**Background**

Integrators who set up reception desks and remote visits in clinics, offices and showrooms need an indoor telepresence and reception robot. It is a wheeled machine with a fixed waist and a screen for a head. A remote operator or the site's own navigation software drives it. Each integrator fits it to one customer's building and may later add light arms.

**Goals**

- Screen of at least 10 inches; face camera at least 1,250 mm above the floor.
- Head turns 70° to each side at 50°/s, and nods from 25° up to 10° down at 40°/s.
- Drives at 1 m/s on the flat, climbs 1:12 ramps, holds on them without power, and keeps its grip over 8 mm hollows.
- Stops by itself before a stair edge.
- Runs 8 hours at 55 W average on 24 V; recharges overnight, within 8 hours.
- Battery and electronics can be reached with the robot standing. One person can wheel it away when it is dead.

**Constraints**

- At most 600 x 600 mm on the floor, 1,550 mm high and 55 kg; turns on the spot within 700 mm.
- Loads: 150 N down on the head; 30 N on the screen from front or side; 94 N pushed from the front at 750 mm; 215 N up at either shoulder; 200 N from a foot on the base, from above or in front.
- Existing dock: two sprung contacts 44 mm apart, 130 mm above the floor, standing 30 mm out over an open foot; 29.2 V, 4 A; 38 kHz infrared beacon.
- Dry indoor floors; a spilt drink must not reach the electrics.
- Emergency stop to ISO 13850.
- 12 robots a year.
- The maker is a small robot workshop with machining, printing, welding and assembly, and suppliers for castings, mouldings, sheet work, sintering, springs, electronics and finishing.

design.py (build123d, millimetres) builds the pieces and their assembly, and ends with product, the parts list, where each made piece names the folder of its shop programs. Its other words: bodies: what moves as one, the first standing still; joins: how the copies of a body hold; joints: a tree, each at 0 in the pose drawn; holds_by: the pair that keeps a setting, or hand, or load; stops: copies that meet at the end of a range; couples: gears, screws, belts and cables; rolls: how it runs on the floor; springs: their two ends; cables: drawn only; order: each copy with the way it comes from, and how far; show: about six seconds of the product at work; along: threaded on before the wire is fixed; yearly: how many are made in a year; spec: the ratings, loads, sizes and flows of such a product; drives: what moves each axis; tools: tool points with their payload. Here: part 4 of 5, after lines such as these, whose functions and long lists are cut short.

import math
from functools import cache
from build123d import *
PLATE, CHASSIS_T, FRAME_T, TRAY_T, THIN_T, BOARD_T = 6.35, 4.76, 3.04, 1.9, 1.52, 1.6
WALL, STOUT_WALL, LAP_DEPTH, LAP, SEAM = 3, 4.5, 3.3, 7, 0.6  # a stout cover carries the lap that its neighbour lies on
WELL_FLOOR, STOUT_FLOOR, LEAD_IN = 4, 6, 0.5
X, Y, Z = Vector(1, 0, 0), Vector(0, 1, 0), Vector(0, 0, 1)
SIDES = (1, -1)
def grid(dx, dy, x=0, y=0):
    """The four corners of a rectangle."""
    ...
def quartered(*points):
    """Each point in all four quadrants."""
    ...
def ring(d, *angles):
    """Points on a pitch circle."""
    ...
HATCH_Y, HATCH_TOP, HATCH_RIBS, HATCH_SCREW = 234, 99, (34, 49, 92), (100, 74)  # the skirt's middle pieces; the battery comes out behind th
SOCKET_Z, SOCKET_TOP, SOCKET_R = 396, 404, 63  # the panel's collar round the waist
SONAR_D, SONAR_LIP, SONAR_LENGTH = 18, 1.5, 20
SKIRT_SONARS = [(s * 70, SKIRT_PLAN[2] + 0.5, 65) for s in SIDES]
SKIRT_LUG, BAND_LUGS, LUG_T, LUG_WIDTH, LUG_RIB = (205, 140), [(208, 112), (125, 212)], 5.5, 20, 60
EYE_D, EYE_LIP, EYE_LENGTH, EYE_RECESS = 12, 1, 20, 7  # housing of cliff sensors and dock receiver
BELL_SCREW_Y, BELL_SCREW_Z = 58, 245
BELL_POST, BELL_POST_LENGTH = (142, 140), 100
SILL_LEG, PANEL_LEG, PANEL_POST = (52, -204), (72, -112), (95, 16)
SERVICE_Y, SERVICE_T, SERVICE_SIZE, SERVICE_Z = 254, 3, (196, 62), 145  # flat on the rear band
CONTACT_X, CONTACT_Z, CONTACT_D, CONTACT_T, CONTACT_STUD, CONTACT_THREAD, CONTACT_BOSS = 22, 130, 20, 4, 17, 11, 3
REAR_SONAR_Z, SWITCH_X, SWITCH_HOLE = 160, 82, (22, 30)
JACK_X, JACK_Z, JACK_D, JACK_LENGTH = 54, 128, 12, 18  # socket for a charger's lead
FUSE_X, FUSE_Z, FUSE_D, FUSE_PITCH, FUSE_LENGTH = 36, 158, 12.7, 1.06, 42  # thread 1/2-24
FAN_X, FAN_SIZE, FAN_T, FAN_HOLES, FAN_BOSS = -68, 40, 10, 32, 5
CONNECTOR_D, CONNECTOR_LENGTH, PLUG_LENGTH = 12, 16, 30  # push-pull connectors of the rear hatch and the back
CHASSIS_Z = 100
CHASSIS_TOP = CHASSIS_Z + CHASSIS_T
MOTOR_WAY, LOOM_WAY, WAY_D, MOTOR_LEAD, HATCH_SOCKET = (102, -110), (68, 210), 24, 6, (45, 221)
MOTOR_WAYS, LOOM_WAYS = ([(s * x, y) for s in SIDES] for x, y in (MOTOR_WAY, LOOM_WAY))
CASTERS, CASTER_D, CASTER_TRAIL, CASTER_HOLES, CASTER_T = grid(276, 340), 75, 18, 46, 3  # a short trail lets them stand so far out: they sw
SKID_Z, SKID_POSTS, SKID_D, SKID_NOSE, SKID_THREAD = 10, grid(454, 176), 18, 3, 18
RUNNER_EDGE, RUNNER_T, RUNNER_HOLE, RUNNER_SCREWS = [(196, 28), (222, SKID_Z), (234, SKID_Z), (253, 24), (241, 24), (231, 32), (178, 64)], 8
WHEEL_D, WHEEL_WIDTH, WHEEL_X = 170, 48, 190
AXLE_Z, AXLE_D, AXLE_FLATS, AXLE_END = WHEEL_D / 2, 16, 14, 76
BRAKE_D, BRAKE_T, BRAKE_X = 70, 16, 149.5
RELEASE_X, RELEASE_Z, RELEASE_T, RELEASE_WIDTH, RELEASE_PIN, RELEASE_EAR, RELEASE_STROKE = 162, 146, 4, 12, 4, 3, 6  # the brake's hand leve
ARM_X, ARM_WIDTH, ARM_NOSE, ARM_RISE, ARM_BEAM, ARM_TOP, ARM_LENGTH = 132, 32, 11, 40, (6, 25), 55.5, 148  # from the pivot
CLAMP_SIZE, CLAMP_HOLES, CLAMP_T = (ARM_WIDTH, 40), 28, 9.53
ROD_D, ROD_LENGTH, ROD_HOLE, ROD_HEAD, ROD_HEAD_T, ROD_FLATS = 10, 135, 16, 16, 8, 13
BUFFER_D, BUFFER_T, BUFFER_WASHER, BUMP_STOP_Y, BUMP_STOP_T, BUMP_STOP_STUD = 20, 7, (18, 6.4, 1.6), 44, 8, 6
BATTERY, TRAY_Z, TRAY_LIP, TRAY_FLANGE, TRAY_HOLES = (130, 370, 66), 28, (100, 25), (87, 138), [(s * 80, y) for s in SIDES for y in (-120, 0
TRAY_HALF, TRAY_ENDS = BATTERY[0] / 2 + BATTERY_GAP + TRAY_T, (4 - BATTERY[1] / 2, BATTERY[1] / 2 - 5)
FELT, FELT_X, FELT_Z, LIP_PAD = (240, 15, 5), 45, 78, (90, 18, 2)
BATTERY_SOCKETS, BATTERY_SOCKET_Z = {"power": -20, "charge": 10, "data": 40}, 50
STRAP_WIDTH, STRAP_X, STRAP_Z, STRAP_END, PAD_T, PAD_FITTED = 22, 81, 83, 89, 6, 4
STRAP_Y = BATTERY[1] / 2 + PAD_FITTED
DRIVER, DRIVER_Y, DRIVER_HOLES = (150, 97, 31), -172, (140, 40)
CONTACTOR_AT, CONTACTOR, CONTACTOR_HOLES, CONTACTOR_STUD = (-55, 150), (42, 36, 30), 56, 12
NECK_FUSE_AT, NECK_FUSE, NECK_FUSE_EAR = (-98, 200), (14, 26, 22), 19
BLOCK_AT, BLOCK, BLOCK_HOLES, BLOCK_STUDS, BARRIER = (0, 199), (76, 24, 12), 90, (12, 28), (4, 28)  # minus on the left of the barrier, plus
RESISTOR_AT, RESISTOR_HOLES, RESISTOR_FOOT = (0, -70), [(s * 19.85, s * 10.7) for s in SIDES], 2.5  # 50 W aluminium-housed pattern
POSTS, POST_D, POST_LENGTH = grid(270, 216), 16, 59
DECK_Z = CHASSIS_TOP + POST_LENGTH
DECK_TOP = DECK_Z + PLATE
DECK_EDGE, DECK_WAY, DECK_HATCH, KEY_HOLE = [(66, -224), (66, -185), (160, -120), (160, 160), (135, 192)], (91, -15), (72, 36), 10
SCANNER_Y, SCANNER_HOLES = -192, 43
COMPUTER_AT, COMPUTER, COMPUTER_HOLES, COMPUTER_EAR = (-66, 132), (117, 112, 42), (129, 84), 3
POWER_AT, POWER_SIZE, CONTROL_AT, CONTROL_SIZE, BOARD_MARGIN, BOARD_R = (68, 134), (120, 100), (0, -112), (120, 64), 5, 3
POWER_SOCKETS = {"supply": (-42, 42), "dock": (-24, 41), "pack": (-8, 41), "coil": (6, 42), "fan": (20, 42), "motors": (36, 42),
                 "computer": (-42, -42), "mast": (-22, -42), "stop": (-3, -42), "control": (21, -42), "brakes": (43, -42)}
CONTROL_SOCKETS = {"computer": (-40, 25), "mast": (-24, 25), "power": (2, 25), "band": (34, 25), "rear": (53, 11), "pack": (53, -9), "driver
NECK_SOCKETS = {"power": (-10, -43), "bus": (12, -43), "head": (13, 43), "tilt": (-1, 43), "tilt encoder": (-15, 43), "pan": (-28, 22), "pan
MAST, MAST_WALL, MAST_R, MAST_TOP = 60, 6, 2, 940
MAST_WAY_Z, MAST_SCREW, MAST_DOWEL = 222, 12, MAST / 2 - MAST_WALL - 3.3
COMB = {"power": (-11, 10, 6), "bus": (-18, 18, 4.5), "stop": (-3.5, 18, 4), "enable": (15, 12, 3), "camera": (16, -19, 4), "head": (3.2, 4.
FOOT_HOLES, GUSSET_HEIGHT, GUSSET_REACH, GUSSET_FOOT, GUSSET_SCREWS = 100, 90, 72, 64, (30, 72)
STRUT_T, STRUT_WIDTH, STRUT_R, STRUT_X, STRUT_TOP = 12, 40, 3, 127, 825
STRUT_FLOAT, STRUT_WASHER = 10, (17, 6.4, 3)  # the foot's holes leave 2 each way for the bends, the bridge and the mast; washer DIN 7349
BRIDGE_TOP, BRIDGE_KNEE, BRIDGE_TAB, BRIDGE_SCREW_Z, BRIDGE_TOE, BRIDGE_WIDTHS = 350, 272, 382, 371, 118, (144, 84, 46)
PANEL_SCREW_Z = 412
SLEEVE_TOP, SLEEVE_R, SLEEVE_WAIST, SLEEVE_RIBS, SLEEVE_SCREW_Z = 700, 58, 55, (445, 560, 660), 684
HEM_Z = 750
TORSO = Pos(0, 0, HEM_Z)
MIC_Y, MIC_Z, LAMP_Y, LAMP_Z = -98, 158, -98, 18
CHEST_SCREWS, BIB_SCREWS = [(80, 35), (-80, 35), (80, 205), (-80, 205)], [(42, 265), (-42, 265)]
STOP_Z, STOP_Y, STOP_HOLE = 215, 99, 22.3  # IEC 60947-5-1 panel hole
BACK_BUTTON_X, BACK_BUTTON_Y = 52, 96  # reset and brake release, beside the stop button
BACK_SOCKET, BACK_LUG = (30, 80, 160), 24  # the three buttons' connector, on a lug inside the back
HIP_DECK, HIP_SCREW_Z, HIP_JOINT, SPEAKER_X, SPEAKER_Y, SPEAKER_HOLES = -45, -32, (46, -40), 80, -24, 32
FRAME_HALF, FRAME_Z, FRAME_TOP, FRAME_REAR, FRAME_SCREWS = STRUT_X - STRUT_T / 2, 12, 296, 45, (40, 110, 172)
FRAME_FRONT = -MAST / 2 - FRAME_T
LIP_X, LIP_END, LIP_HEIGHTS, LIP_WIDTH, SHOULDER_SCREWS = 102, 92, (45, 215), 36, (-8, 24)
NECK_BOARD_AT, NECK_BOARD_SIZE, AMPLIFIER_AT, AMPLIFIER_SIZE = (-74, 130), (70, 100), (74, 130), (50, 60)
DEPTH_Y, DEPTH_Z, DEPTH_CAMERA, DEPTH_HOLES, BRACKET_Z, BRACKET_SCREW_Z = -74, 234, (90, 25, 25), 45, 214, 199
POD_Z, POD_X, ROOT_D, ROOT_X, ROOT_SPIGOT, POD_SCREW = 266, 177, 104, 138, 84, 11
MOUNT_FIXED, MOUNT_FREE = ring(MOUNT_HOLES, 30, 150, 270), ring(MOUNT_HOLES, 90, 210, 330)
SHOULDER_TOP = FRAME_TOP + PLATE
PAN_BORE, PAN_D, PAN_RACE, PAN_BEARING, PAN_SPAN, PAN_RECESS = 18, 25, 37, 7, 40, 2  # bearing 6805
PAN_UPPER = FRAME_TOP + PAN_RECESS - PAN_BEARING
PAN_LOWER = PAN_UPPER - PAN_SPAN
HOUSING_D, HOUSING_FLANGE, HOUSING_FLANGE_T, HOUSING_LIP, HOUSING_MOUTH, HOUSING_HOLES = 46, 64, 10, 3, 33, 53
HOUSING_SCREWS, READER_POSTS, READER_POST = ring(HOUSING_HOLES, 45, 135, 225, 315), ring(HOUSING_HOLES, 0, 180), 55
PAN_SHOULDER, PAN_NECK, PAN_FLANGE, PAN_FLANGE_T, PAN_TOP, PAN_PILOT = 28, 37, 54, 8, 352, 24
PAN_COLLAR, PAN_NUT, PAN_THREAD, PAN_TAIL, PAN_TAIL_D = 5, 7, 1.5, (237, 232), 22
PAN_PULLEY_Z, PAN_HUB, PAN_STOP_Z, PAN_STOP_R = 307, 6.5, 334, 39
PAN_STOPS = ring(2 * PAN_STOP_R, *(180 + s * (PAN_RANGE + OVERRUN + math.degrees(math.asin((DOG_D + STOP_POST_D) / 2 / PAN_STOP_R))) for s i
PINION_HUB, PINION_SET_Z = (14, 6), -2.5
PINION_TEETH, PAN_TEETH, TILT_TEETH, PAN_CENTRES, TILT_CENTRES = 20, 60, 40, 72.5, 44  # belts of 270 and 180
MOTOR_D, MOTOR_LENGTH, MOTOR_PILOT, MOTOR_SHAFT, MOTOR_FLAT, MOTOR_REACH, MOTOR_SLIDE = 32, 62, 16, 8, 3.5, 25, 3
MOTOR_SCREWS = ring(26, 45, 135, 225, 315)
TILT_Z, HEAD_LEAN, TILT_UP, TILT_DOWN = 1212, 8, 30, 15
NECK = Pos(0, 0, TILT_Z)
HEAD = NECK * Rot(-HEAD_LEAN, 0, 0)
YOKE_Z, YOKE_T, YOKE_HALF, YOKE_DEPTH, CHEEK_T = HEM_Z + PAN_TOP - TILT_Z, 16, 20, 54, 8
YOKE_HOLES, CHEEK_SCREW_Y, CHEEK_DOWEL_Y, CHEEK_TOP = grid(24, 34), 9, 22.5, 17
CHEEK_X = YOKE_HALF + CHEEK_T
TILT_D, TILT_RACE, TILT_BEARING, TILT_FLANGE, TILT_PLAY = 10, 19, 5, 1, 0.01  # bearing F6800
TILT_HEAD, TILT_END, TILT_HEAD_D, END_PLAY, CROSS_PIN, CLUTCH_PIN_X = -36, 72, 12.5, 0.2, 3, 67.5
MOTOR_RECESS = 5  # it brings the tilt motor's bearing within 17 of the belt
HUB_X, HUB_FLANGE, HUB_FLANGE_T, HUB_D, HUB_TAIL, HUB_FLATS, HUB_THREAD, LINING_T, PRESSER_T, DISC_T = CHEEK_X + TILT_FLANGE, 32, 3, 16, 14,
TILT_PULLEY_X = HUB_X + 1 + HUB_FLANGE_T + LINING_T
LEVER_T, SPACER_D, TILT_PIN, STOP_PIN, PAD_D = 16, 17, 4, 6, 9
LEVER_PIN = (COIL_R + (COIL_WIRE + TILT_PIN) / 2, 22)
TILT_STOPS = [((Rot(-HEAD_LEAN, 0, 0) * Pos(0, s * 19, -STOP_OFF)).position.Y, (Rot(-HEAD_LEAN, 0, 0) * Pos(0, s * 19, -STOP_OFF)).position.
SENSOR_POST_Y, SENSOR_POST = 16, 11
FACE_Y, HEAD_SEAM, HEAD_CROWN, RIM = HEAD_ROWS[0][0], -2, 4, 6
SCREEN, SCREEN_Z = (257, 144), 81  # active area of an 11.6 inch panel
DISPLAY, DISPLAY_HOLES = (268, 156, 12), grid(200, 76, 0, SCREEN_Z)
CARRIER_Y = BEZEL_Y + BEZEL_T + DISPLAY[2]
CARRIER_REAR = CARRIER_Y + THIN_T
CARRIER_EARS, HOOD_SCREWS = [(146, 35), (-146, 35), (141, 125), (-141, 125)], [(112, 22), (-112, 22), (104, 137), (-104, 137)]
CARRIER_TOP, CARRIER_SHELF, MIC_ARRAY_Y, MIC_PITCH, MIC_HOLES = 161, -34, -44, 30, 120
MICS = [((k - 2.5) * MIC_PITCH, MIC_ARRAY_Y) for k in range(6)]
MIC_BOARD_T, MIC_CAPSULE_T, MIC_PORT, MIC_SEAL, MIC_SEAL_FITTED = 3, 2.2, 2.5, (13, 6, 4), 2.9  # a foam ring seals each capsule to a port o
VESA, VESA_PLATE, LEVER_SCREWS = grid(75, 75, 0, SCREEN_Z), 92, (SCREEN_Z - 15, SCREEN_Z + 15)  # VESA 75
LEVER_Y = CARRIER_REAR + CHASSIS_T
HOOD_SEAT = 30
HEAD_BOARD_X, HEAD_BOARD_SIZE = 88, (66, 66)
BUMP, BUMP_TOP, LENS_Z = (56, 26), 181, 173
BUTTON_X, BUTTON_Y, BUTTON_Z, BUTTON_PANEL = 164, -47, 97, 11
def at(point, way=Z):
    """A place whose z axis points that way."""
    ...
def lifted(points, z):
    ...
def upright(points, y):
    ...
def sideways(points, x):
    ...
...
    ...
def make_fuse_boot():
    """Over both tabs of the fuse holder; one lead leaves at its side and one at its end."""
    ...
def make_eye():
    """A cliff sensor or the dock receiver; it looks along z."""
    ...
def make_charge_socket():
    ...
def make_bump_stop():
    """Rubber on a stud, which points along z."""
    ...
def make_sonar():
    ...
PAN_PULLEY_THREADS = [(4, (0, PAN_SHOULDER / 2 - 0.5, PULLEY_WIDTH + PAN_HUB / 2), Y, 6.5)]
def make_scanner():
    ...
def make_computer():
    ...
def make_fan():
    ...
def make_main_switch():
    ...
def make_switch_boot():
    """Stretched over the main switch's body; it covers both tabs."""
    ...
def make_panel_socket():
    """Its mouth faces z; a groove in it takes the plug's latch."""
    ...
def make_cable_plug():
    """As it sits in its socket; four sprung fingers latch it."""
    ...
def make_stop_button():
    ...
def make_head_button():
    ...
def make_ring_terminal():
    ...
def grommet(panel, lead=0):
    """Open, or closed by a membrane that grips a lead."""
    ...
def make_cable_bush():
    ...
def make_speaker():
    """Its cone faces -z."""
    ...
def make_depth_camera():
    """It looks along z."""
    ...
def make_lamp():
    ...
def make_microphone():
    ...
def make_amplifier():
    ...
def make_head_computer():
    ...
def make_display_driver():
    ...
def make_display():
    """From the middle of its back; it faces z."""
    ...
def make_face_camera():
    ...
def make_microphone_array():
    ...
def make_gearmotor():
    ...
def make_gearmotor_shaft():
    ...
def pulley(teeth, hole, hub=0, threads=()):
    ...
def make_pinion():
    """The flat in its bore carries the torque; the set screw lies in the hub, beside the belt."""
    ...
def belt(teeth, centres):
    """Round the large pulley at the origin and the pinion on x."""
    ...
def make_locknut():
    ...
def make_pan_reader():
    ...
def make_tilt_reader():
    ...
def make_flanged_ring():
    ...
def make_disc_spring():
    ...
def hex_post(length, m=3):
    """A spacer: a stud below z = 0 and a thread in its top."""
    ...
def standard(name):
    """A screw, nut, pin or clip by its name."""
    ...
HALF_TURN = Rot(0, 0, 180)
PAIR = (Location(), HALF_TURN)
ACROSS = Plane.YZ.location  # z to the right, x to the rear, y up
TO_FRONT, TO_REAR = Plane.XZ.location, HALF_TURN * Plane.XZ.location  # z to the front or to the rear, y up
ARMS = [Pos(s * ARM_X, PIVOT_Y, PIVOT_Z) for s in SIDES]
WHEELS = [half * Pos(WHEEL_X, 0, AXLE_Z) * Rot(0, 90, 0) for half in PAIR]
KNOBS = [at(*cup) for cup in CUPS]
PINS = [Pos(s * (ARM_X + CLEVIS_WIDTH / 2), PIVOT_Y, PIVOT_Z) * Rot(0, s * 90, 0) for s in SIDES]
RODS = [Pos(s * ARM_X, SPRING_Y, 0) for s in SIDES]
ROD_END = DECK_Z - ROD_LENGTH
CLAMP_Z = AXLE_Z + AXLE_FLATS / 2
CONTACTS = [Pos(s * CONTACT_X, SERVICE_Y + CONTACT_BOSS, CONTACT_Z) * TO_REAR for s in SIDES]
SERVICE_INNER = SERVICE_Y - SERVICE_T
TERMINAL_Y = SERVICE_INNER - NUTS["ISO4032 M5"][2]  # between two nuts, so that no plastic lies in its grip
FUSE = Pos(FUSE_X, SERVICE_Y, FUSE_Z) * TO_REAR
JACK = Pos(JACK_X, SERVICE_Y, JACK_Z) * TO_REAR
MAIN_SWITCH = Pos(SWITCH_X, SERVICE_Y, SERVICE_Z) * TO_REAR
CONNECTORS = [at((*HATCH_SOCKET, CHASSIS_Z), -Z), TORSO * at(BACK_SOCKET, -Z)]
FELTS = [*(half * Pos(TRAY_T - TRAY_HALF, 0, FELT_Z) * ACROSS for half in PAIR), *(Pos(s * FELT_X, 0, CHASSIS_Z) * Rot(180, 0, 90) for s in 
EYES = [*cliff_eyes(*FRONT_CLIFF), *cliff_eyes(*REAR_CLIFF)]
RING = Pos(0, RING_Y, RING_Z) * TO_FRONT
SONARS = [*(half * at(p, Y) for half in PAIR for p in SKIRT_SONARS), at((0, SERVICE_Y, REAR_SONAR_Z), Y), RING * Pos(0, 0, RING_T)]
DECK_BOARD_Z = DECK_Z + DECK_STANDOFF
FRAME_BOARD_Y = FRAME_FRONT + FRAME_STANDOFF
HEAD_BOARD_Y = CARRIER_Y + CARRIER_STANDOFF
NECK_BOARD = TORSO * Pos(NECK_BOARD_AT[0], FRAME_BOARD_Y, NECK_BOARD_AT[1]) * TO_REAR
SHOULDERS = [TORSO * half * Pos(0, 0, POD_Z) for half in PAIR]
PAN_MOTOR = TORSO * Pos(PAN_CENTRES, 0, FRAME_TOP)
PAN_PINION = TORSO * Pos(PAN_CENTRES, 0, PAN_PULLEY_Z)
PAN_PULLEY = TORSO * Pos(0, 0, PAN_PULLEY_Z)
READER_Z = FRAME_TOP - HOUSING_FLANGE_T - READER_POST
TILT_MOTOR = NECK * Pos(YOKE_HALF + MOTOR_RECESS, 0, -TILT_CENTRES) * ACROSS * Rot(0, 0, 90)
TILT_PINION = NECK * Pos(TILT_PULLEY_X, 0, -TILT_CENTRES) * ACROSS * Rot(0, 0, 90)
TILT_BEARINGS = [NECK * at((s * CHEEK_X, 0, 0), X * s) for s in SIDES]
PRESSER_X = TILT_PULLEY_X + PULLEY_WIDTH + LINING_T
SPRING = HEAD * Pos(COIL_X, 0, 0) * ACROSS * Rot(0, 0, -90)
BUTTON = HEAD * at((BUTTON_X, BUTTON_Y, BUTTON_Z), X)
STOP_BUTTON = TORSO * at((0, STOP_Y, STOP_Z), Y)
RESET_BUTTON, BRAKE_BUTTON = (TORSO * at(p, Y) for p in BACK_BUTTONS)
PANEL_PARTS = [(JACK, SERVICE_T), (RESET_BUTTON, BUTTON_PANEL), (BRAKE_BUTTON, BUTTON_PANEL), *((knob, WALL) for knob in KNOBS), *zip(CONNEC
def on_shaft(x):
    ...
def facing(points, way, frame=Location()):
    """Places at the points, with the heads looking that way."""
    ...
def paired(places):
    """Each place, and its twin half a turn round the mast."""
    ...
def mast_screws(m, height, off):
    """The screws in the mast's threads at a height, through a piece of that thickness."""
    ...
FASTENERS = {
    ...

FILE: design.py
    "Clamp screw": ("ISO4762 M6x20", facing([(s * ARM_X, y, CLAMP_Z + CLAMP_T) for s in SIDES for x, y in CLAMP_SCREWS], Z)),
    "Tray screw": ("ISO7380 M5x8", facing(lifted(TRAY_HOLES, CHASSIS_Z - TRAY_T), -Z)),
    "Runner nut": ("CLINCH M5", paired(facing(sideways(RUNNER_SCREWS, TRAY_HALF - TRAY_T), -X))),
    "Runner screw": ("ISO7380 M5x12", paired(facing(sideways(RUNNER_SCREWS, TRAY_HALF + RUNNER_T), X))),
    "Skid screw": ("ISO7380 M6x20", facing(lifted(SKID_POSTS, CHASSIS_TOP), Z)),
    "Strap nut": ("CLINCH M4", facing([(s * STRAP_X, STRAP_Y - TRAY_T, STRAP_Z) for s in SIDES], -Y)),
    "Strap screw": ("ISO7380 M4x8", facing([(s * STRAP_X, STRAP_Y + TRAY_T, STRAP_Z) for s in SIDES], Y)),
    "Switchgear screw": ("ISO4762 M4x8", facing(lifted([*DRIVER_SCREWS, *GEAR_SCREWS], CHASSIS_TOP + 3), Z)),
    "Resistor screw": ("ISO4762 M3x6", facing(lifted(RESISTOR_SCREWS, CHASSIS_TOP + RESISTOR_FOOT), Z)),
    "Post foot screw": ("ISO7380 M6x16", facing(lifted(POSTS, CHASSIS_Z), -Z)),
    "Post head screw": ("ISO7380 M6x16", facing(lifted(POSTS, DECK_TOP), Z)),
    "Skirt screw": ("ISO7380 M4x10", facing(lifted(SKIRT_SCREWS, CHASSIS_Z - LUG_T), -Z)),
    "Hatch insert": ("INSERT M4x8", paired([at((HATCH_SCREW[0], s * HATCH_Y, HATCH_SCREW[1]), Y * s) for s in SIDES])),
    "Hatch screw": ("ISO4762 M4x10", paired(facing([Vector(w) + Y * WELL_FLOOR for w in HATCH_WELLS], Y))),
    "Band screw": ("ISO7380 M4x10", facing(lifted(quartered(*BAND_LUGS), CHASSIS_TOP + LUG_T), Z)),
    "Fan screw": ("TAPPING 2.9x16", facing(upright(grid(FAN_HOLES, FAN_HOLES, FAN_X, SERVICE_Z), SERVICE_INNER - FAN_BOSS - FAN_T), -Y)),
    "Contact nut": ("ISO4032 M5", facing([(s * CONTACT_X, y, CONTACT_Z) for y in (SERVICE_INNER, TERMINAL_Y - 0.8) for s in SIDES], -Y)),
    "Deck standoff": ("STANDOFF M3x14", facing(lifted(DECK_STANDOFFS, DECK_Z), Z)),
    "Deck board screw": ("ISO7045 M3x6", facing(lifted(DECK_STANDOFFS, DECK_BOARD_Z + BOARD_T), Z)),
    "Scanner screw": ("ISO4762 M2.5x10", facing(lifted(grid(SCANNER_HOLES, SCANNER_HOLES, 0, SCANNER_Y), DECK_Z), -Z)),
    "Computer screw": ("ISO4762 M4x8", facing(lifted(COMPUTER_SCREWS, DECK_TOP + COMPUTER_EAR), Z)),
    "Mast dowel": ("ISO2338 6x16", facing(lifted(MAST_DOWELS, DECK_Z), Z)),
    "Foot bolt": ("ISO4762 M8x20", facing(lifted(grid(FOOT_HOLES, FOOT_HOLES), DECK_TOP + FRAME_T), Z)),
    "Foot nut": ("ISO7040 M8", facing(lifted(grid(FOOT_HOLES, FOOT_HOLES), DECK_Z), -Z)),
    "Gusset screw": ("ISO7380 M6x10", mast_screws(6, [DECK_TOP + z for z in GUSSET_SCREWS], FRAME_T)),
    "Bridge screw": ("ISO7380 M6x10", facing(lifted(DECK_THREADS[6], DECK_TOP + FRAME_T), Z)),
    "Bridge tab screw": ("ISO7380 M6x10", mast_screws(6, [BRIDGE_SCREW_Z], FRAME_T)),
    "Rod screw": ("ISO7380 M6x20", [p * Pos(0, 0, DECK_TOP + FRAME_T) for p in RODS]),
    "Buffer screw": ("ISO7380 M6x12", [p * at((0, 0, ROD_END - BUFFER_WASHER[2]), -Z) for p in RODS]),
    "Bell nut": ("CLINCH M4", paired(facing([(BRIDGE_X - FRAME_T, s * BELL_SCREW_Y, BELL_SCREW_Z) for s in SIDES], -X))),
    "Bell screw": ("ISO4762 M4x10", paired(facing([(BRIDGE_X + WELL_FLOOR, s * BELL_SCREW_Y, BELL_SCREW_Z) for s in SIDES], X))),
    "Bell post screw": ("ISO4762 M4x10", facing([(s * BELL_POST[0], BELL_POST[1], DECK_TOP + BELL_POST_LENGTH + WELL_FLOOR) for s in SIDES], Z)),
    "Sill screw": ("ISO4762 M4x10", facing([(s * SILL_LEG[0], SILL_LEG[1], DECK_TOP + WELL_FLOOR) for s in SIDES], Z)),
    "Panel screw": ("ISO7380 M4x12", mast_screws(4, [PANEL_SCREW_Z], STOUT_FLOOR)),
    "Sleeve screw": ("ISO4762 M4x10", mast_screws(4, [SLEEVE_SCREW_Z], WELL_FLOOR)),
    "Hip screw": ("ISO4762 M4x10", mast_screws(4, [HEM_Z + HIP_SCREW_Z], WELL_FLOOR)),
    "Hip joint screw": ("TAPPING 3.5x16", facing(upright(HIP_SCREWS, WELL_FLOOR), Y, TORSO)),
    "Speaker screw": ("TAPPING 2.9x9.5", facing(lifted(SPEAKER_SCREWS, HIP_DECK + 2), Z, TORSO)),
    "Bridge nut": ("CLINCH M6", paired([at(p - way * (STRUT_T + FRAME_T), -way) for p, way in STRUT_SEATS[2:]])),
    "Strut nut": ("CLINCH M6", paired([at(p - way * (STRUT_T + FRAME_T), -way) for p, way in STRUT_SEATS[:2]])),
    "Strut screw": ("ISO10642 M6x20", paired([at(p, way) for p, way in STRUT_SEATS[:2]])),
    "Strut foot screw": ("ISO7380 M6x25", paired([at(p + way * STRUT_WASHER[2], way) for p, way in STRUT_SEATS[2:]])),
    "Frame screw": ("ISO7380 M6x10", mast_screws(6, [HEM_Z + z for z in FRAME_SCREWS], FRAME_T)),
    "Lip nut": ("CLINCH M4", facing([(s * LIP_X, FRAME_REAR - FRAME_T, z) for s in SIDES for z in LIP_HEIGHTS], -Y, TORSO)),
    "Back screw": ("ISO4762 M4x10", facing([(s * LIP_X, FRAME_REAR + WELL_FLOOR, z) for s in SIDES for z in LIP_HEIGHTS], Y, TORSO)),
    "Shoulder nut": ("CLINCH M5", facing(lifted(SHOULDER_HOLES, FRAME_TOP - FRAME_T), -Z, TORSO)),
    "Shoulder screw": ("ISO4762 M5x12", facing(lifted(SHOULDER_HOLES, SHOULDER_TOP), Z, TORSO)),
    "Frame standoff": ("STANDOFF M3x10", facing(upright(FRAME_STANDOFFS, FRAME_FRONT), Y, TORSO)),
    "Torso board screw": ("ISO7045 M3x6", facing(upright(FRAME_STANDOFFS, FRAME_BOARD_Y + BOARD_T), Y, TORSO)),
    "Bracket nut": ("CLINCH M4", facing(upright(BRACKET_SCREWS, FRAME_FRONT + FRAME_T), Y, TORSO)),
    "Bracket screw": ("ISO7380 M4x8", facing(upright(BRACKET_SCREWS, FRAME_FRONT - THIN_T), -Y, TORSO)),
    "Depth camera screw": ("ISO7380 M3x6", facing([(s * DEPTH_HOLES / 2, DEPTH_Y + THIN_T, DEPTH_Z) for s in SIDES], Y, TORSO)),
    "Chest screw": ("TAPPING 3.5x16", facing(upright([*CHEST_SCREWS, *BIB_SCREWS], FRAME_FRONT + FRAME_T), Y, TORSO)),
    "Mount screw": ("ISO4762 M4x12", [p for side in SHOULDERS for p in facing(sideways(MOUNT_FIXED, FRAME_HALF - FRAME_T), -X, side)]),
    "Root screw": ("ISO4762 M4x16", [p for side in SHOULDERS for p in facing(sideways(MOUNT_FREE, ROOT_X + STOUT_FLOOR), X, side)]),
    "Cap screw": ("TAPPING 2.9x13", [side * at((POD_X + POD_SCREW, s * (ROOT_SPIGOT / 2 + WALL), 0), Y * s) for side in SHOULDERS for s in SIDES]),
    "Housing screw": ("ISO10642 M5x16", facing(lifted(HOUSING_SCREWS, SHOULDER_TOP), Z, TORSO)),
    "Pan motor screw": ("ISO7380 M3x10", facing(lifted(MOTOR_SCREWS, PLATE), Z, PAN_MOTOR)),
    "Stop screw": ("ISO7380 M6x16", facing(lifted(PAN_STOPS, FRAME_TOP), -Z, TORSO)),
    "Pan dog": ("ISO8734 8x32", facing([(-PAN_BORE / 2 - 0.5, 0, PAN_STOP_Z)], -X, TORSO)),
    "Pulley set screw": ("ISO4026 M4x8", facing([(0, PAN_SHOULDER / 2 - DIMPLE_DEPTH + 8, PAN_SET_Z)], Y, TORSO)),
    "Pinion set screw": ("ISO4026 M3x3", [p * at((0, MOTOR_FLAT + 3, PINION_SET_Z), Y) for p in (PAN_PINION, TILT_PINION)]),
    "Pan reader screw": ("ISO7045 M3x6", facing(lifted(READER_POSTS, READER_Z - BOARD_T), -Z, TORSO)),
    "Yoke screw": ("ISO4762 M4x25", facing(lifted(YOKE_HOLES, YOKE_Z + YOKE_T), Z, NECK)),
    "Cheek dowel": ("ISO2338 4x12", [NECK * at((s * (YOKE_HALF - 6), y, z), X * s) for s in SIDES for y, z in CHEEK_DOWELS]),
    "Cheek screw": ("ISO7380 M4x16", [p for s in SIDES for p in facing(sideways(CHEEK_SCREWS, s * CHEEK_X), X * s, NECK)]),
    "Tilt stop": ("ISO8734 6x55", facing(sideways(TILT_STOPS, -CHEEK_X), X, NECK)),
    "Spring pin": ("ISO2338 4x20", facing([(4, *LEVER_PIN)], -X, HEAD)),
    "Clutch pin": ("ISO8752 3x14", facing([(CLUTCH_PIN_X, -HUB_TAIL / 2, 0)], Y, HEAD)),
    "Clutch nut": ("ISO4035 M16x1.5", [on_shaft(PRESSER_X + PRESSER_T + DISC_T)]),
    "Tilt magnet": ("MAGNET 6x2.5", facing([(TILT_HEAD + MAGNET[1], 0, 0)], -X, HEAD)),
    "Tilt motor screw": ("ISO7380 M3x8", facing(lifted(MOTOR_SCREWS, CHEEK_T - MOTOR_RECESS), Z, TILT_MOTOR)),
    "Tilt reader screw": ("ISO7045 M3x6", facing(sideways(SENSOR_POSTS, -CHEEK_X - SENSOR_POST - BOARD_T), -X, NECK)),
    "Neck screw": ("ISO4762 M3x10", [NECK * at(Vector(p) + Y * (s * WALL), Y * s) for s in SIDES for p in neck_wells(s)]),
    "Lever screw": ("ISO10642 M5x16", facing([(0, CARRIER_REAR, z) for z in LEVER_SCREWS], -Y, HEAD)),
    "Head plate screw": ("ISO4762 M4x12", facing(upright(VESA, LEVER_Y), Y, HEAD)),
    "Display screw": ("ISO7380 M3x6", facing(upright(DISPLAY_HOLES, CARRIER_REAR), Y, HEAD)),
    "Carrier standoff": ("STANDOFF M3x8", facing(upright([*CARRIER_STANDOFFS, *HOOD_SCREWS], CARRIER_Y), Y, HEAD)),
    "Head board screw": ("ISO7045 M3x6", facing(upright(CARRIER_STANDOFFS, HEAD_BOARD_Y + BOARD_T), Y, HEAD)),
    "Microphone nut": ("CLINCH M3", facing(lifted(MIC_SCREWS, CARRIER_TOP - THIN_T), -Z, HEAD)),
    "Microphone screw": ("ISO7380 M3x8", facing(lifted(MIC_SCREWS, CARRIER_TOP + MIC_BOARD_T), Z, HEAD)),
    "Rim screw": ("TAPPING 2.9x9.5", facing(upright(CARRIER_EARS, CARRIER_REAR), Y, HEAD)),
    "Hood screw": ("ISO4762 M3x30", facing(upright(HOOD_SCREWS, CARRIER_REAR + HOOD_SEAT), Y, HEAD)),
}


def several(piece, places):
    return [place * piece for place in places]


def fitted(name):
    return several(standard(FASTENERS[name][0]), FASTENERS[name][1])


if __name__ == "__main__":
    assembly = Compound(children=[
        Pos(0, 0, CHASSIS_Z) * make_chassis(),  # Chassis-1
        *several(make_caster_plate(), [Pos(x, y, CHASSIS_Z) for x, y in CASTERS]),  # Caster plate
        *several(make_caster_fork(), [Pos(x, y, CHASSIS_Z) for x, y in CASTERS]),  # Caster fork
        *several(make_caster_wheel(), [Pos(x, y + CASTER_TRAIL, CASTER_D / 2) * ACROSS for x, y in CASTERS]),  # Caster wheel
        *several(make_clevis(), ARMS),  # Clevis
        *several(make_swing_arm(), ARMS),  # Swing arm
        *several(make_bush(), [arm * at((s * ARM_WIDTH / 2, 0, 0), X * s) for arm in ARMS for s in SIDES]),  # Bush
        *several(make_pivot_pin(), PINS),  # Pivot pin
        *several(make_hub_stator(), WHEELS),  # Hub stator
        *several(make_brake_lever(), WHEELS),  # Brake lever
        *several(make_hub_rotor(), WHEELS),  # Hub rotor
        *several(make_tyre(), WHEELS),  # Tyre
        *several(make_axle_clamp(), [Pos(s * ARM_X, 0, CLAMP_Z) for s in SIDES]),  # Axle clamp
        *several(make_wheel_spring(), [p * Pos(0, 0, SPRING_Z) for p in RODS]),  # Wheel spring
        *several(make_spring_rod(), [p * Pos(0, 0, ROD_END) for p in RODS]),  # Spring rod
        *several(make_spring_seat(), [p * Pos(0, 0, SEAT_Z) for p in RODS]),  # Spring seat
        *several(tube(BUFFER_D, ROD_D - 0.4, BUFFER_T), [p * Pos(0, 0, ROD_END) for p in RODS]),  # Buffer
        *several(tube(*BUFFER_WASHER), [p * at((0, 0, ROD_END), -Z) for p in RODS]),  # Buffer washer
        *several(make_bump_stop(), [Pos(x, y, CHASSIS_Z) for x, y in BUMP_STOPS]),  # Bump stop
        Pos(0, 0, TRAY_Z) * make_battery_tray(),  # Battery tray-1
        *several(make_skid_runner(), paired([Pos(TRAY_HALF + RUNNER_T / 2, 0, 0) * ACROSS])),  # Skid runner
        *several(make_skid_post(), [Pos(x, y, SKID_Z) for x, y in SKID_POSTS]),  # Skid post
        Pos(0, -BATTERY[1] / 2, TRAY_Z + TRAY_LIP[1] - LIP_PAD[1] / 2 - 1) * TO_FRONT * make_lip_pad(),  # Lip pad-1
        *several(make_battery_felt(), FELTS),  # Battery felt
        Pos(0, 0, TRAY_Z + TRAY_T) * make_battery(),  # Battery-1
        Pos(0, STRAP_Y, STRAP_Z) * TO_REAR * make_battery_strap(),  # Battery strap-1
        Pos(0, STRAP_Y, STRAP_Z) * TO_FRONT * make_battery_pad(),  # Battery pad-1
        Pos(0, DRIVER_Y, CHASSIS_TOP) * make_wheel_driver(),  # Wheel driver-1
        Pos(*CONTACTOR_AT, CHASSIS_TOP) * make_contactor(),  # Contactor-1
        Pos(*CONTACTOR_AT, CHASSIS_TOP) * make_contactor_cover(),  # Contactor cover-1
        Pos(*NECK_FUSE_AT, CHASSIS_TOP) * make_neck_fuse(),  # Neck fuse-1
        Pos(*RESISTOR_AT, CHASSIS_TOP) * make_brake_resistor(),  # Brake resistor-1
        Pos(*BLOCK_AT, CHASSIS_TOP) * make_terminal_block(),  # Terminal block-1
        Pos(*BLOCK_AT, CHASSIS_TOP) * make_terminal_cover(),  # Terminal cover-1
        *several(make_panel_socket(), CONNECTORS),  # Panel socket

        *several(make_cable_plug(), CONNECTORS),  # Cable plug
        *several(make_eye(), [at(*eye) for eye in EYES]),  # Cliff sensor
        *several(make_deck_post(), [Pos(x, y, CHASSIS_TOP) for x, y in POSTS]),  # Deck post
        Pos(0, 0, DECK_Z) * make_deck(),  # Deck-1
        Pos(0, SCANNER_Y, DECK_TOP) * make_scanner(),  # Scanner-1
        Pos(*COMPUTER_AT, DECK_TOP) * make_computer(),  # Navigation computer-1
        Pos(*POWER_AT, DECK_BOARD_Z) * make_power_board(),  # Power board-1
        Pos(*CONTROL_AT, DECK_BOARD_Z) * make_control_board(),  # Control board-1
        Pos(0, 0, DECK_TOP) * make_mast(),  # Mast-1
        Pos(0, 0, MAST_TOP) * make_cable_comb(),  # Cable comb-1
        *several(grommet(PLATE), [*(at(p + Z * DECK_TOP, -way) for p, way in MAST_WAYS), Pos(*DECK_WAY, DECK_TOP)]),  # Grommet
        *several(grommet(CHASSIS_T), [Pos(x, y, CHASSIS_TOP) for x, y in LOOM_WAYS]),  # Loom grommet
        *several(grommet(CHASSIS_T, MOTOR_LEAD), [Pos(x, y, CHASSIS_TOP) for x, y in MOTOR_WAYS]),  # Lead grip
        *several(make_mast_foot(), paired([Pos(0, 0, DECK_TOP)])),  # Mast foot
        *several(make_bridge(), paired([Pos(0, 0, DECK_TOP)])),  # Bridge
        *several(make_strut(), paired([Pos(STRUT_ORIGIN)])),  # Strut
        *several(tube(*STRUT_WASHER), paired([at(p, way) for p, way in STRUT_SEATS[2:]])),  # Strut washer
        *several(make_skirt(), PAIR),  # Skirt
        *several(make_bumper(), PAIR),  # Bumper strip
        *several(make_skirt_hatch(), PAIR),  # Skirt hatch
        *several(make_hatch_bumper(), PAIR),  # Hatch bumper
        *several(make_sonar(), SONARS),  # Sonar
        make_front_band(),  # Front band-1
        make_rear_band(),  # Rear band-1
        *several(make_charge_contact(), CONTACTS),  # Charge contact
        *several(make_ring_terminal(), [Pos(s * CONTACT_X, TERMINAL_Y, CONTACT_Z) * TO_FRONT * HALF_TURN for s in SIDES]),  # Ring terminal
        Pos(FAN_X, SERVICE_INNER - FAN_BOSS, SERVICE_Z) * TO_FRONT * make_fan(),  # Fan-1
        MAIN_SWITCH * make_main_switch(),  # Main switch-1
        MAIN_SWITCH * make_switch_boot(),  # Switch boot-1
        FUSE * make_fuse_holder(),  # Main fuse-1
        FUSE * make_fuse_boot(),  # Fuse boot-1
        FUSE * at((0, 0, -SERVICE_T), -Z) * tube(18, FUSE_D, 3, 0.3),  # Fuse nut-1
        Pos(0, SERVICE_Y, CONTACT_Z) * TO_REAR * make_eye(),  # Dock receiver-1
        JACK * make_charge_socket(),  # Charge socket-1
        *several(make_release_sleeve(), KNOBS),  # Release sleeve
        *several(make_release_knob(), KNOBS),  # Release knob
        make_scanner_sill(),  # Scanner sill-1
        make_base_panel(),  # Base panel-1
        make_panel_tail(),  # Panel tail-1
        RING * make_sensor_ring(),  # Sensor ring-1
        *several(hex_post(BELL_POST_LENGTH, 4), [Pos(s * BELL_POST[0], BELL_POST[1], DECK_TOP) for s in SIDES]),  # Bell post
        make_right_bell(),  # Right bell-1
        make_left_bell(),  # Left bell-1
        *several(make_sleeve(), paired([Pos(0, 0, SOCKET_Z)])),  # Waist sleeve
        TORSO * make_front_hip(),  # Front hip-1
        TORSO * make_rear_hip(),  # Rear hip-1
        *several(make_speaker(), [TORSO * Pos(x, y, HIP_DECK) for x, y in SPEAKERS]),  # Speaker
        TORSO * make_torso_frame(),  # Torso frame-1
        NECK_BOARD * make_neck_board(),  # Neck board-1
        TORSO * Pos(AMPLIFIER_AT[0], FRAME_BOARD_Y, AMPLIFIER_AT[1]) * TO_REAR * make_amplifier(),  # Amplifier-1
        TORSO * Pos(0, FRAME_FRONT, BRACKET_SCREW_Z) * make_camera_bracket(),  # Camera bracket-1
        TORSO * Pos(0, DEPTH_Y, DEPTH_Z) * TO_FRONT * make_depth_camera(),  # Depth camera-1
        TORSO * make_chest(),  # Chest-1
        TORSO * Pos(0, MIC_Y, MIC_Z) * TO_FRONT * make_microphone(),  # Chest microphone-1
        TORSO * Pos(0, LAMP_Y + 1, LAMP_Z) * TO_FRONT * make_lamp(),  # Status lamp-1
        TORSO * make_bib(),  # Bib-1
        TORSO * make_back(),  # Back-1
        STOP_BUTTON * make_stop_button(),  # Stop button-1
        STOP_BUTTON * at((0, 0, -WELL_FLOOR), -Z) * tube(29, 22, 6, 0.5),  # Stop button nut-1
        RESET_BUTTON * make_head_button(),  # Reset button-1
        BRAKE_BUTTON * make_head_button(),  # Brake button-1
        *several(tube(17, 12, 3, 0.3), [p * at((0, 0, -t), -Z) for p, t in PANEL_PARTS]),  # Panel nut
        *several(make_arm_mount(), [p * Pos(FRAME_HALF, 0, 0) * ACROSS for p in SHOULDERS]),  # Arm mount
        *several(make_pod_root(), [p * Pos(ROOT_X, 0, 0) * ACROSS for p in SHOULDERS]),  # Pod root
        *several(make_pod_cap(), [p * Pos(POD_X, 0, 0) for p in SHOULDERS]),  # Pod cap
        TORSO * Pos(0, 0, FRAME_TOP) * make_shoulder_plate(),  # Shoulder plate-1
        *several(make_pan_stop(), [TORSO * Pos(x, y, SHOULDER_TOP) for x, y in PAN_STOPS]),  # Pan stop
        TORSO * Pos(0, 0, FRAME_TOP) * make_pan_housing(),  # Pan housing-1
        *several(tube(PAN_RACE, 29.2, PAN_BEARING), [TORSO * Pos(0, 0, z) for z in (PAN_LOWER, PAN_UPPER)]),  # Pan bearing outer ring
        *several(tube(28.8, PAN_D, PAN_BEARING), [TORSO * Pos(0, 0, z) for z in (PAN_LOWER, PAN_UPPER)]),  # Pan bearing inner ring
        TORSO * Pos(0, 0, PAN_LOWER + PAN_BEARING) * make_outer_spacer(),  # Outer spacer-1
        TORSO * Pos(0, 0, PAN_LOWER + PAN_BEARING) * make_inner_spacer(),  # Inner spacer-1
        TORSO * Pos(0, 0, PAN_LOWER - PAN_COLLAR) * make_nut_spacer(),  # Nut spacer-1
        TORSO * Pos(0, 0, PAN_TOP) * make_pan_shaft(),  # Pan shaft-1
        TORSO * at((0, 0, PAN_LOWER - PAN_COLLAR), -Z) * make_locknut(),  # Locknut-1
        TORSO * at((0, 0, PAN_TAIL[0]), -Z) * tube(34, PAN_TAIL_D + 0.04, 4),  # Pan encoder ring-1
        *several(hex_post(READER_POST), [TORSO * Pos(x, y, FRAME_TOP - HOUSING_FLANGE_T) * Rot(180, 0, 0) for x, y in READER_POSTS]),  # Long post
        *several(make_cable_bush(), [TORSO * at((0, 0, PAN_TAIL[1]), -Z), NECK * Pos(0, 0, YOKE_Z + YOKE_T)]),  # Cable bush
        TORSO * Pos(0, 0, READER_Z) * make_pan_reader(),  # Pan reader-1
        PAN_MOTOR * make_gearmotor(),  # Pan motor-1
        PAN_MOTOR * make_gearmotor_shaft(),  # Pan motor shaft-1
        *several(make_pinion(), [PAN_PINION, TILT_PINION]),  # Pinion
        PAN_PULLEY * pulley(PAN_TEETH, PAN_SHOULDER + 0.02, PAN_HUB, PAN_PULLEY_THREADS),  # Pan pulley-1
        PAN_PULLEY * belt(PAN_TEETH, PAN_CENTRES),  # Pan belt-1
        NECK * Pos(0, 0, YOKE_Z) * make_yoke_base(),  # Yoke base-1
        NECK * Pos(YOKE_HALF, 0, 0) * ACROSS * make_motor_cheek(),  # Motor cheek-1
        NECK * Rot(0, 0, 180) * Pos(YOKE_HALF, 0, 0) * ACROSS * make_sensor_cheek(),  # Sensor cheek-1
        *several(make_flanged_ring(), TILT_BEARINGS),  # Tilt bearing outer ring
        *several(tube(13.2, TILT_D + 0.02, TILT_BEARING), [p * Pos(0, 0, TILT_FLANGE - TILT_BEARING) for p in TILT_BEARINGS]),  # Tilt bearing inner ring
        *several(tube(PAD_D, STOP_PIN - 0.3, YOKE_HALF + LEVER_T / 2), facing(sideways(TILT_STOPS, -LEVER_T / 2), X, NECK)),  # Stop pad
        on_shaft(0) * make_tilt_shaft(),  # Tilt shaft-1
        on_shaft(0) * make_key(),  # Lever key-1
        on_shaft(0) * make_head_lever(),  # Head lever-1
        *several(make_lever_spacer(), [HEAD * at((s * (LEVER_T / 2 + 0.02), 0, 0), X * s) for s in SIDES]),  # Lever spacer
        SPRING * make_head_spring(),  # Head spring-1
        on_shaft(HUB_X) * make_clutch_hub(),  # Clutch hub-1
        *several(tube(HUB_FLANGE, HUB_D + 0.2, LINING_T), [on_shaft(TILT_PULLEY_X - LINING_T), on_shaft(PRESSER_X - LINING_T)]),  # Clutch lining
        on_shaft(TILT_PULLEY_X) * pulley(TILT_TEETH, HUB_D + 0.05),  # Tilt pulley-1
        on_shaft(PRESSER_X) * make_pressure_plate(),  # Pressure plate-1
        on_shaft(PRESSER_X + PRESSER_T) * make_disc_spring(),  # Disc spring-1
        TILT_MOTOR * make_gearmotor(),  # Tilt motor-1
        TILT_MOTOR * make_gearmotor_shaft(),  # Tilt motor shaft-1
        NECK * Pos(TILT_PULLEY_X, 0, 0) * ACROSS * Rot(0, 0, -90) * belt(TILT_TEETH, TILT_CENTRES),  # Tilt belt-1
        *several(hex_post(SENSOR_POST), [NECK * Pos(-CHEEK_X, y, z) * ACROSS * Rot(180, 0, 0) for y, z in SENSOR_POSTS]),  # Short post
        NECK * Pos(-CHEEK_X - SENSOR_POST, 0, 0) * ACROSS * make_tilt_reader(),  # Tilt reader-1
        NECK * make_front_neck(),  # Front neck-1
        NECK * make_rear_neck(),  # Rear neck-1
        HEAD * Pos(0, LEVER_Y, SCREEN_Z) * TO_FRONT * make_head_plate(),  # Head plate-1
        HEAD * Pos(0, CARRIER_Y, 0) * make_carrier(),  # Display carrier-1
        HEAD * Pos(0, CARRIER_Y, SCREEN_Z) * TO_FRONT * make_display(),  # Display-1
        HEAD * Pos(-HEAD_BOARD_X, HEAD_BOARD_Y, SCREEN_Z) * TO_REAR * make_head_computer(),  # Head computer-1
        HEAD * Pos(HEAD_BOARD_X, HEAD_BOARD_Y, SCREEN_Z) * TO_REAR * make_display_driver(),  # Display driver-1
        HEAD * Pos(0, MIC_ARRAY_Y, CARRIER_TOP) * make_microphone_array(),  # Microphone array-1
        *several(make_microphone_seal(), [HEAD * Pos(x, y, CARRIER_TOP + MIC_BOARD_T) for x, y in MICS]),  # Microphone seal
        HEAD * make_head_rim(),  # Head rim-1
        HEAD * make_bezel(),  # Bezel-1
        HEAD * Pos(0, FACE_Y + 2, LENS_Z) * TO_FRONT * make_face_camera(),  # Face camera-1
        BUTTON * make_head_button(),  # Head button-1
        BUTTON * at((0, 0, -BUTTON_PANEL), -Z) * tube(17, 12, 3, 0.3),  # Head button nut-1
        HEAD * make_hood(),  # Hood-1
        *fitted("Caster screw"),  # Caster screw
        *fitted("Clevis screw"),  # Clevis screw
        *fitted("Pivot clip"),  # Pivot clip
        *fitted("Clamp screw"),  # Clamp screw
        *fitted("Tray screw"),  # Tray screw
        *fitted("Runner nut"),  # Runner nut
        *fitted("Runner screw"),  # Runner screw
        *fitted("Skid screw"),  # Skid screw
        *fitted("Strap nut"),  # Strap nut
        *fitted("Strap screw"),  # Strap screw
        *fitted("Switchgear screw"),  # Switchgear screw
        *fitted("Resistor screw"),  # Resistor screw
        *fitted("Post foot screw"),  # Post foot screw
        *fitted("Post head screw"),  # Post head screw
        *fitted("Skirt screw"),  # Skirt screw
        *fitted("Hatch insert"),  # Hatch insert
        *fitted("Hatch screw"),  # Hatch screw
        *fitted("Band screw"),  # Band screw
        *fitted("Fan screw"),  # Fan screw
        *fitted("Contact nut"),  # Contact nut
        *fitted("Deck standoff"),  # Deck standoff
        *fitted("Deck board screw"),  # Deck board screw
        *fitted("Scanner screw"),  # Scanner screw
        *fitted("Computer screw"),  # Computer screw
        *fitted("Mast dowel"),  # Mast dowel
        *fitted("Foot bolt"),  # Foot bolt
        *fitted("Foot nut"),  # Foot nut
        *fitted("Gusset screw"),  # Gusset screw
        *fitted("Bridge screw"),  # Bridge screw
        *fitted("Bridge tab screw"),  # Bridge tab screw
        *fitted("Rod screw"),  # Rod screw
        *fitted("Buffer screw"),  # Buffer screw
        *fitted("Bell nut"),  # Bell nut
        *fitted("Bell screw"),  # Bell screw
        *fitted("Bell post screw"),  # Bell post screw
        *fitted("Sill screw"),  # Sill screw
        *fitted("Panel screw"),  # Panel screw
        *fitted("Sleeve screw"),  # Sleeve screw
        *fitted("Hip screw"),  # Hip screw
        *fitted("Hip joint screw"),  # Hip joint screw
        *fitted("Speaker screw"),  # Speaker screw
        *fitted("Bridge nut"),  # Bridge nut
        *fitted("Strut nut"),  # Strut nut
        *fitted("Strut screw"),  # Strut screw
        *fitted("Strut foot screw"),  # Strut foot screw
        *fitted("Frame screw"),  # Frame screw
        *fitted("Lip nut"),  # Lip nut
        *fitted("Back screw"),  # Back screw
        *fitted("Shoulder nut"),  # Shoulder nut
        *fitted("Shoulder screw"),  # Shoulder screw
        *fitted("Frame standoff"),  # Frame standoff
        *fitted("Torso board screw"),  # Torso board screw
        *fitted("Bracket nut"),  # Bracket nut
        *fitted("Bracket screw"),  # Bracket screw
        *fitted("Depth camera screw"),  # Depth camera screw
        *fitted("Chest screw"),  # Chest screw
        *fitted("Mount screw"),  # Mount screw
        *fitted("Root screw"),  # Root screw
        *fitted("Cap screw"),  # Cap screw
        *fitted("Housing screw"),  # Housing screw
        *fitted("Pan motor screw"),  # Pan motor screw
        *fitted("Stop screw"),  # Stop screw
        *fitted("Pan dog"),  # Pan dog
        *fitted("Pulley set screw"),  # Pulley set screw
        *fitted("Pinion set screw"),  # Pinion set screw
        *fitted("Pan reader screw"),  # Pan reader screw
        *fitted("Yoke screw"),  # Yoke screw
        *fitted("Cheek dowel"),  # Cheek dowel
        *fitted("Cheek screw"),  # Cheek screw
        *fitted("Tilt stop"),  # Tilt stop
        *fitted("Spring pin"),  # Spring pin
        *fitted("Clutch pin"),  # Clutch pin
        *fitted("Clutch nut"),  # Clutch nut
        *fitted("Tilt magnet"),  # Tilt magnet
        *fitted("Tilt motor screw"),  # Tilt motor screw
        *fitted("Tilt reader screw"),  # Tilt reader screw
        *fitted("Neck screw"),  # Neck screw
        *fitted("Lever screw"),  # Lever screw
        *fitted("Head plate screw"),  # Head plate screw
        *fitted("Display screw"),  # Display screw
        *fitted("Carrier standoff"),  # Carrier standoff
        *fitted("Head board screw"),  # Head board screw
        *fitted("Microphone nut"),  # Microphone nut
        *fitted("Microphone screw"),  # Microphone screw
        *fitted("Rim screw"),  # Rim screw
        *fitted("Hood screw"),  # Hood screw
    ])


# ================================================================ harness
# Leads end in latching plugs or ring terminals, and the looms are tied to posts and brackets; the boards' plugs and the ties are left undrawn
def on(body, *points, frame=Location()):
    """Corners of a cable's way that a body carries."""
    return [(body, (frame * Pos(Vector(p))).position) for p in points]


def corners(*parts):
    """Plain points lie on the frame."""
    return [corner for part in parts for corner in (part if isinstance(part, list) else on("frame", part))]


def cable(d, colour, *parts):
    """A cable through its corners, each rounded to three and a half diameters."""
    way = corners(*parts)
    runs = [(b - a).normalized() for (_, a), (_, b) in zip(way, way[1:])]
    through = [(*way[0], runs[0])]
    for (body, corner), u, v in zip(way[1:], runs, runs[1:]):
        back = max(3.5 * d * math.tan(math.radians(u.get_angle(v)) / 2), 1.5)
        through += [(body, corner - u * back, u), (body, corner + v * back, v)]
    through.append((*way[-1], runs[-1]))
    return {"d": d, "finish": f"{colour} rubber", "through": [[body, [round(c, 2) for c in point], [round(c, 4) for c in run]] for body, point, run in through]}


def beside(aside, *parts):
    """The way of a neighbour in a loom."""
    way, aside = corners(*parts), Vector(aside)
    moved = [(way[0][0], way[0][1] + aside)]
    for (_, a), (body, b), (_, c) in zip(way, way[1:], way[2:]):
        u, v = (b - a).normalized(), (c - b).normalized()
        corner = aside - u * (aside.dot(u + v) / u.dot(u + v))
        moved.append((body, b + corner))
        aside = corner - v * corner.dot(v)
    return [*moved, (way[-1][0], way[-1][1] + aside)]


def twin(d, colour, across, *parts):
    """A lead and its black return, side by side."""
    return [cable(d, c, beside(across * (s * d / 2), *parts)) for c, s in ((colour, 1), ("black", -1))]


def riser(middle, sockets, name, z, shift=0, row=0):
    """A socket on a board of the deck, and the first corner above it."""
    x, y = middle[0] + sockets[name][0] + shift, middle[1] + sockets[name][1] + row
    return (x, y, DECK_BOARD_Z + BOARD_T + 1), (x, y, z)


def power(name, z, shift=0, row=0):
    return riser(POWER_AT, POWER_SOCKETS, name, z, shift, row)


def control(name, z, shift=0):
    return riser(CONTROL_AT, CONTROL_SOCKETS, name, z, shift)


def neck(name, y, shift=0):
    """A socket on the neck board, and the first corner behind it."""
    x, z = NECK_BOARD_AT[0] - NECK_SOCKETS[name][0], HEM_Z + NECK_BOARD_AT[1] + NECK_SOCKETS[name][1] + shift
    return (x, FRAME_BOARD_Y + BOARD_T + 1, z), (x, y, z)


def through_pan(k, low):
    """The k-th of five cables in the hollow pan shaft, from its corner under the shaft to the yoke."""
    (x, y), = ring(PAN_BORE - 7, 54 + 72 * k)
    return [*on("frame", (x, y, low)), *on("neck", (x, y, TILT_Z + YOKE_Z + YOKE_T + 6))]


def combed(name, top):
    """A cable's way up through the comb on the mast, to its corner above."""
    return [(*COMB[name][:2], z) for z in (MAST_TOP - 80, top)]


def over_tilt(x, y, socket_x, bow, lean=0, bow_back=6):
    """Behind the tilt motor, and in a slack bow to the head computer; a cable behind the spring's pin leans back to pass it."""
    return [*on("neck", (x, y, -52), (x, y + lean, 12), frame=NECK), *on("head", (x - 18, y + bow_back, bow), (socket_x, y - 14, 54), (socket_x, HEAD_SOCKET_Y, 54), frame=HEAD)]


def to_eye(n):
    """The last corner behind the n-th cliff sensor, and its tail."""
    place, way = EYES[n - 1]
    return [place - way * (EYE_LENGTH + back) for back in (14, 0)]


def to_battery(name, y):
    """The last corner behind a socket of the battery, and its plug."""
    return [(BATTERY_SOCKETS[name], v, BATTERY_SOCKET_Z) for v in (y, BATTERY[1] / 2 + 6)]


def to_sonar(x, end, y):
    """The last corner behind a sonar in the rear (1) or front (-1) hatch, and its tail."""
    return [(x, end * v, SKIRT_SONARS[0][2]) for v in (y, SKIRT_SONARS[0][1] - SONAR_LENGTH)]


def from_plug(n, aside, z):
    """The tail of the n-th cable plug, and the first corner under it."""
    tail = (CONNECTORS[n - 1] * Pos(0, 0, PLUG_LENGTH)).position + Vector(aside)
    return [tail, (tail.X, tail.Y, z)]


def release_cable(hand, s, floor, way):
    """The sheath from a knob's sleeve to the ear on its brake, and the wire in it, from the knob to the lever."""
    bow = [floor - way * 122, (s * 104, 18, RELEASE_Z), on(f"{hand} arm", (s * 122, 0, RELEASE_Z))]
    return [cable(5, "black", floor - way * CONTROL_LENGTH, *bow, on(f"{hand} arm", (s * BRAKE_X, 0, RELEASE_Z))),
            {**cable(1.5, "grey", on(f"{hand} knob", floor - way * 18), *bow, on(f"{hand} lever", (s * (RELEASE_X - RELEASE_T / 2), 0, RELEASE_Z))), "finish": "steel"}]


HANDS = (("right", 1, 1), ("left", 2, -1))  # as seen from the front
HEAD_SOCKET_Y = HEAD_BOARD_Y + BOARD_T + 8
BATTERY_LEADS = (*to_battery("power", 211)[::-1], (-LOOM_WAY[0], 211, BATTERY_SOCKET_Z), (-LOOM_WAY[0], 211, 100))
DECK_DROP = ((89, -101, 197), (89, -15, 197), (89, -15, 124), (82, 60, 124))
BAND_LOOM = (*control("band", 234), (112, -87, 234), (112, 170, 234))
FRONT_LOOMS = [(*control(name, 190), (CONTROL_SOCKETS[name][0], -153, 190), (s * 96, -180, 190), (s * 96, -180, 145)) for name, s in (("right", 1), ("left", -1))]

CABLES = [
    # battery, fuse, main switch, terminal block, contactor, wheel driver: 6 mm2
    cable(5, "red", beside((2.5, 0, 0), *BATTERY_LEADS), (-LOOM_WAY[0], 213.5, FUSE_Z), (FUSE_X - 2, 213.5, FUSE_Z)),
    cable(5, "red", (FUSE_X + 6.5, 220, FUSE_Z), (FUSE_X + 6.5, 189, FUSE_Z), (SWITCH_X, 189, 152), (SWITCH_X, 224, 152)),
    cable(5, "red", (SWITCH_X, 224, 138), (SWITCH_X, 199, 138), (52, 199, 122), (32.5, 199, 122)),
    cable(5, "black", beside((-2.5, 0, 0), *BATTERY_LEADS), (-LOOM_WAY[0], 208.5, 124), (-47, 199, 122), (-32.5, 199, 122)),
    cable(5, "red", (12, 194.5, 122), (12, 172, 122), (-12, 150, 138), (-39.5, 150, 138)),
    cable(5, "red", (-70.5, 150, 138), (-96, 150, 138), (-96, -165, 138), (-96, -204, 120), (-70, -204, 120)),
    cable(5, "black", (-28, 194.5, 122), (-28, 173, 122), (-103, 173, 122), (-103, 120, 138), (-103, -165, 138), (-103, -212, 120), (-70, -212, 120)),
    # the wheel driver's chopper and the brake resistor: 2.5 mm2
    *(cable(3, "orange", (s * 35, -70, 113), (s * 48, -70, 113), (s * 48, -100, 120), (s * 3, -100, 120), (s * 3, -117.5, 120)) for s in SIDES),
    # the frame's one bond to the battery's minus
    cable(2.5, "green", (-12, 194.5, 122), (-12, 174, 122), (-12, 174, 146), (-3, 199, 146), (-3, 199, 208), (-3, 70, 208), (-MAST_SCREW, 52, DECK_TOP + GUSSET_SCREWS[0]),
          (-MAST_SCREW, MAST / 2 + FRAME_T + 3.3, DECK_TOP + GUSSET_SCREWS[0])),
    # hub motors: phases, brake, release switch, Hall sensors and encoder in one sheath
    *(cable(MOTOR_LEAD, "black", on(f"{hand} arm", (s * (WHEEL_X - AXLE_END), 0, AXLE_Z), (s * 91, 0, AXLE_Z)), (s * 93, -70, 76), (x, y, 76), (x, y, 122), (x, -172, 120), (s * 70, -172, 120))
      for (hand, n, s), (x, y) in zip(HANDS, MOTOR_WAYS)),
    # the brakes' hand release
    *(lead for (hand, n, s), cup in zip(HANDS, CUPS) for lead in release_cable(hand, s, *cup)),
    # power board: supply, dock contacts, charge socket, the battery's charge port
    cable(3, "red", *power("supply", 200, 2.5), (28.5, 210, 200), (12, 218.5, 180), (12, 218.5, 122), (12, 203.5, 122)),
    cable(3, "black", *power("supply", 196, -2.5), (23.5, 204, 196), (-12, 218.5, 180), (-12, 218.5, 122), (-12, 203.5, 122)),
    cable(3, "red", *power("dock", 212, -2.1, -2.75), (44, 226, 212), (44, 226, 174), (CONTACT_X, 226, 174), (CONTACT_X, TERMINAL_Y - 2.3, 168), (CONTACT_X, TERMINAL_Y - 2.3, 149)),
    cable(3, "black", *power("dock", 208, -2.1, 2.75), (38, 223, 208), (38, 223, 180), (-CONTACT_X, 223, 180), (-CONTACT_X, TERMINAL_Y - 2.3, 166), (-CONTACT_X, TERMINAL_Y - 2.3, 149)),
    *(cable(2.4, colour, *power("dock", z, 2.1, row), (x, 216, z), (x, 216, JACK_Z), (x, SERVICE_Y - JACK_LENGTH, JACK_Z)) for colour, row, x, z in (("red", -2.75, JACK_X + 1.3, 212), ("black", 2.75, JACK_X - 1.3, 208))),
    *twin(2.4, "red", X, *power("pack", 208), (LOOM_WAY[0], 213, 208), (LOOM_WAY[0], 213, 57), (40, 213, 57), *to_battery("charge", 213)),
    # power board: contactor coil, fan, drive rail, brakes, computer, control board, mast
    *twin(1.8, "grey", X, *power("coil", 190), (74, 197, 190), (110, 197, 190), (110, 197, 113), (110, 180, 113), (-55, 180, 113), (-55, 168, 113)),
    *twin(1.4, "grey", X, *power("fan", 206), (88, 204, 206), (70, 231, 186), (-68, 231, 185), (-68, 241, 178), (-68, 241, 165)),
    cable(3, "orange", (-67, 153.5, 138), (-67, 184, 138), (-78, 200, 116), (-92, 200, 116)),  # 2.5 mm2 to the neck fuse, 0.75 mm2 from there
    cable(1.8, "orange", (-92, 192, 110), (-78, 192, 110), (-68, 183, 110), (104, 183, 110), (104, 204, 110), (104, 204, 198), *power("motors", 198)[::-1]),

    *(cable(3, "brown", *power("brakes", 200, x - 111), (x, -80, 200), (x, -120, 186), (x, -162, 186), (x, -162, z), (s * 84, -162, z), (s * 84, -162, 120), (s * 70, -162, 120))
      for s, x, z in ((1, 113.5, 151), (-1, 108.5, 154))),
    cable(4, "black", *power("computer", 200), (3, 120, 200), (3, 209, 188), (-26, 209, 188), (-26, 194, 188)),
    cable(4, "grey", *power("control", 208), (105, 40, 208), (105, -76, 208), (20, -76, 208), *control("power", 208)[::-1]),
    cable(6, "black", *power("mast", 220), (52, 3, 220), (8, 3, 220), (8, 3, 300), (-11, 10, 600), *combed("power", 966), (-64, 10, 966), *neck("power", 10)[::-1]),
    # four cores to the back's plug, in a loop that lets the back stand 200 off; from its socket to the stop button, and on to the reset and the brake button
    cable(4, "yellow", *power("stop", 226), (65, -4, 226), (15, -4, 226), (15, -4, 300), (14, 18, 620), *combed("stop", 962), (-3.5, 48, 962), (-3.5, 48, 790), *from_plug(2, (-1.8, 0), 790)[::-1]),
    *(cable(d, "yellow", *((BACK_SOCKET[0], y, HEM_Z + z) for z in (BACK_SOCKET[2] + CONNECTOR_LENGTH, STOP_Z)), (9.5, y, HEM_Z + STOP_Z)) for d, y in ((4, BACK_SOCKET[1] - 2), (3, BACK_SOCKET[1] + 2))),
    *(lead for s in SIDES for lead in twin(1.4, "yellow", Z, *((s * x, y, HEM_Z + STOP_Z) for x, y in ((10, 62), (BACK_BUTTON_X, 62), (BACK_BUTTON_X, BACK_BUTTON_Y - BUTTON_PANEL - 6))))),
    # the stop button's second contact, through the same plug to the wheel driver's enable input
    cable(3, "yellow", (70, -214, 120), (102, -214, 120), (108, -200, 146), (108, -60, 146), (98, -15, 146), (98, -15, 216), (60, -5, 216), (10, -5, 216), (10, -10, 300), (19, -6, 500), (19, 6, 700), *combed("enable", 961),
          (15, 48, 961), (15, 48, 785), *from_plug(2, (2.2, 0), 785)[::-1]),
    # navigation computer: control board, scanner, depth camera, head computer
    cable(4, "blue", (-106, 194, 188), (-106, 209, 188), (-106, 209, 218), (-106, -89, 218), *control("computer", 200)[::-1]),
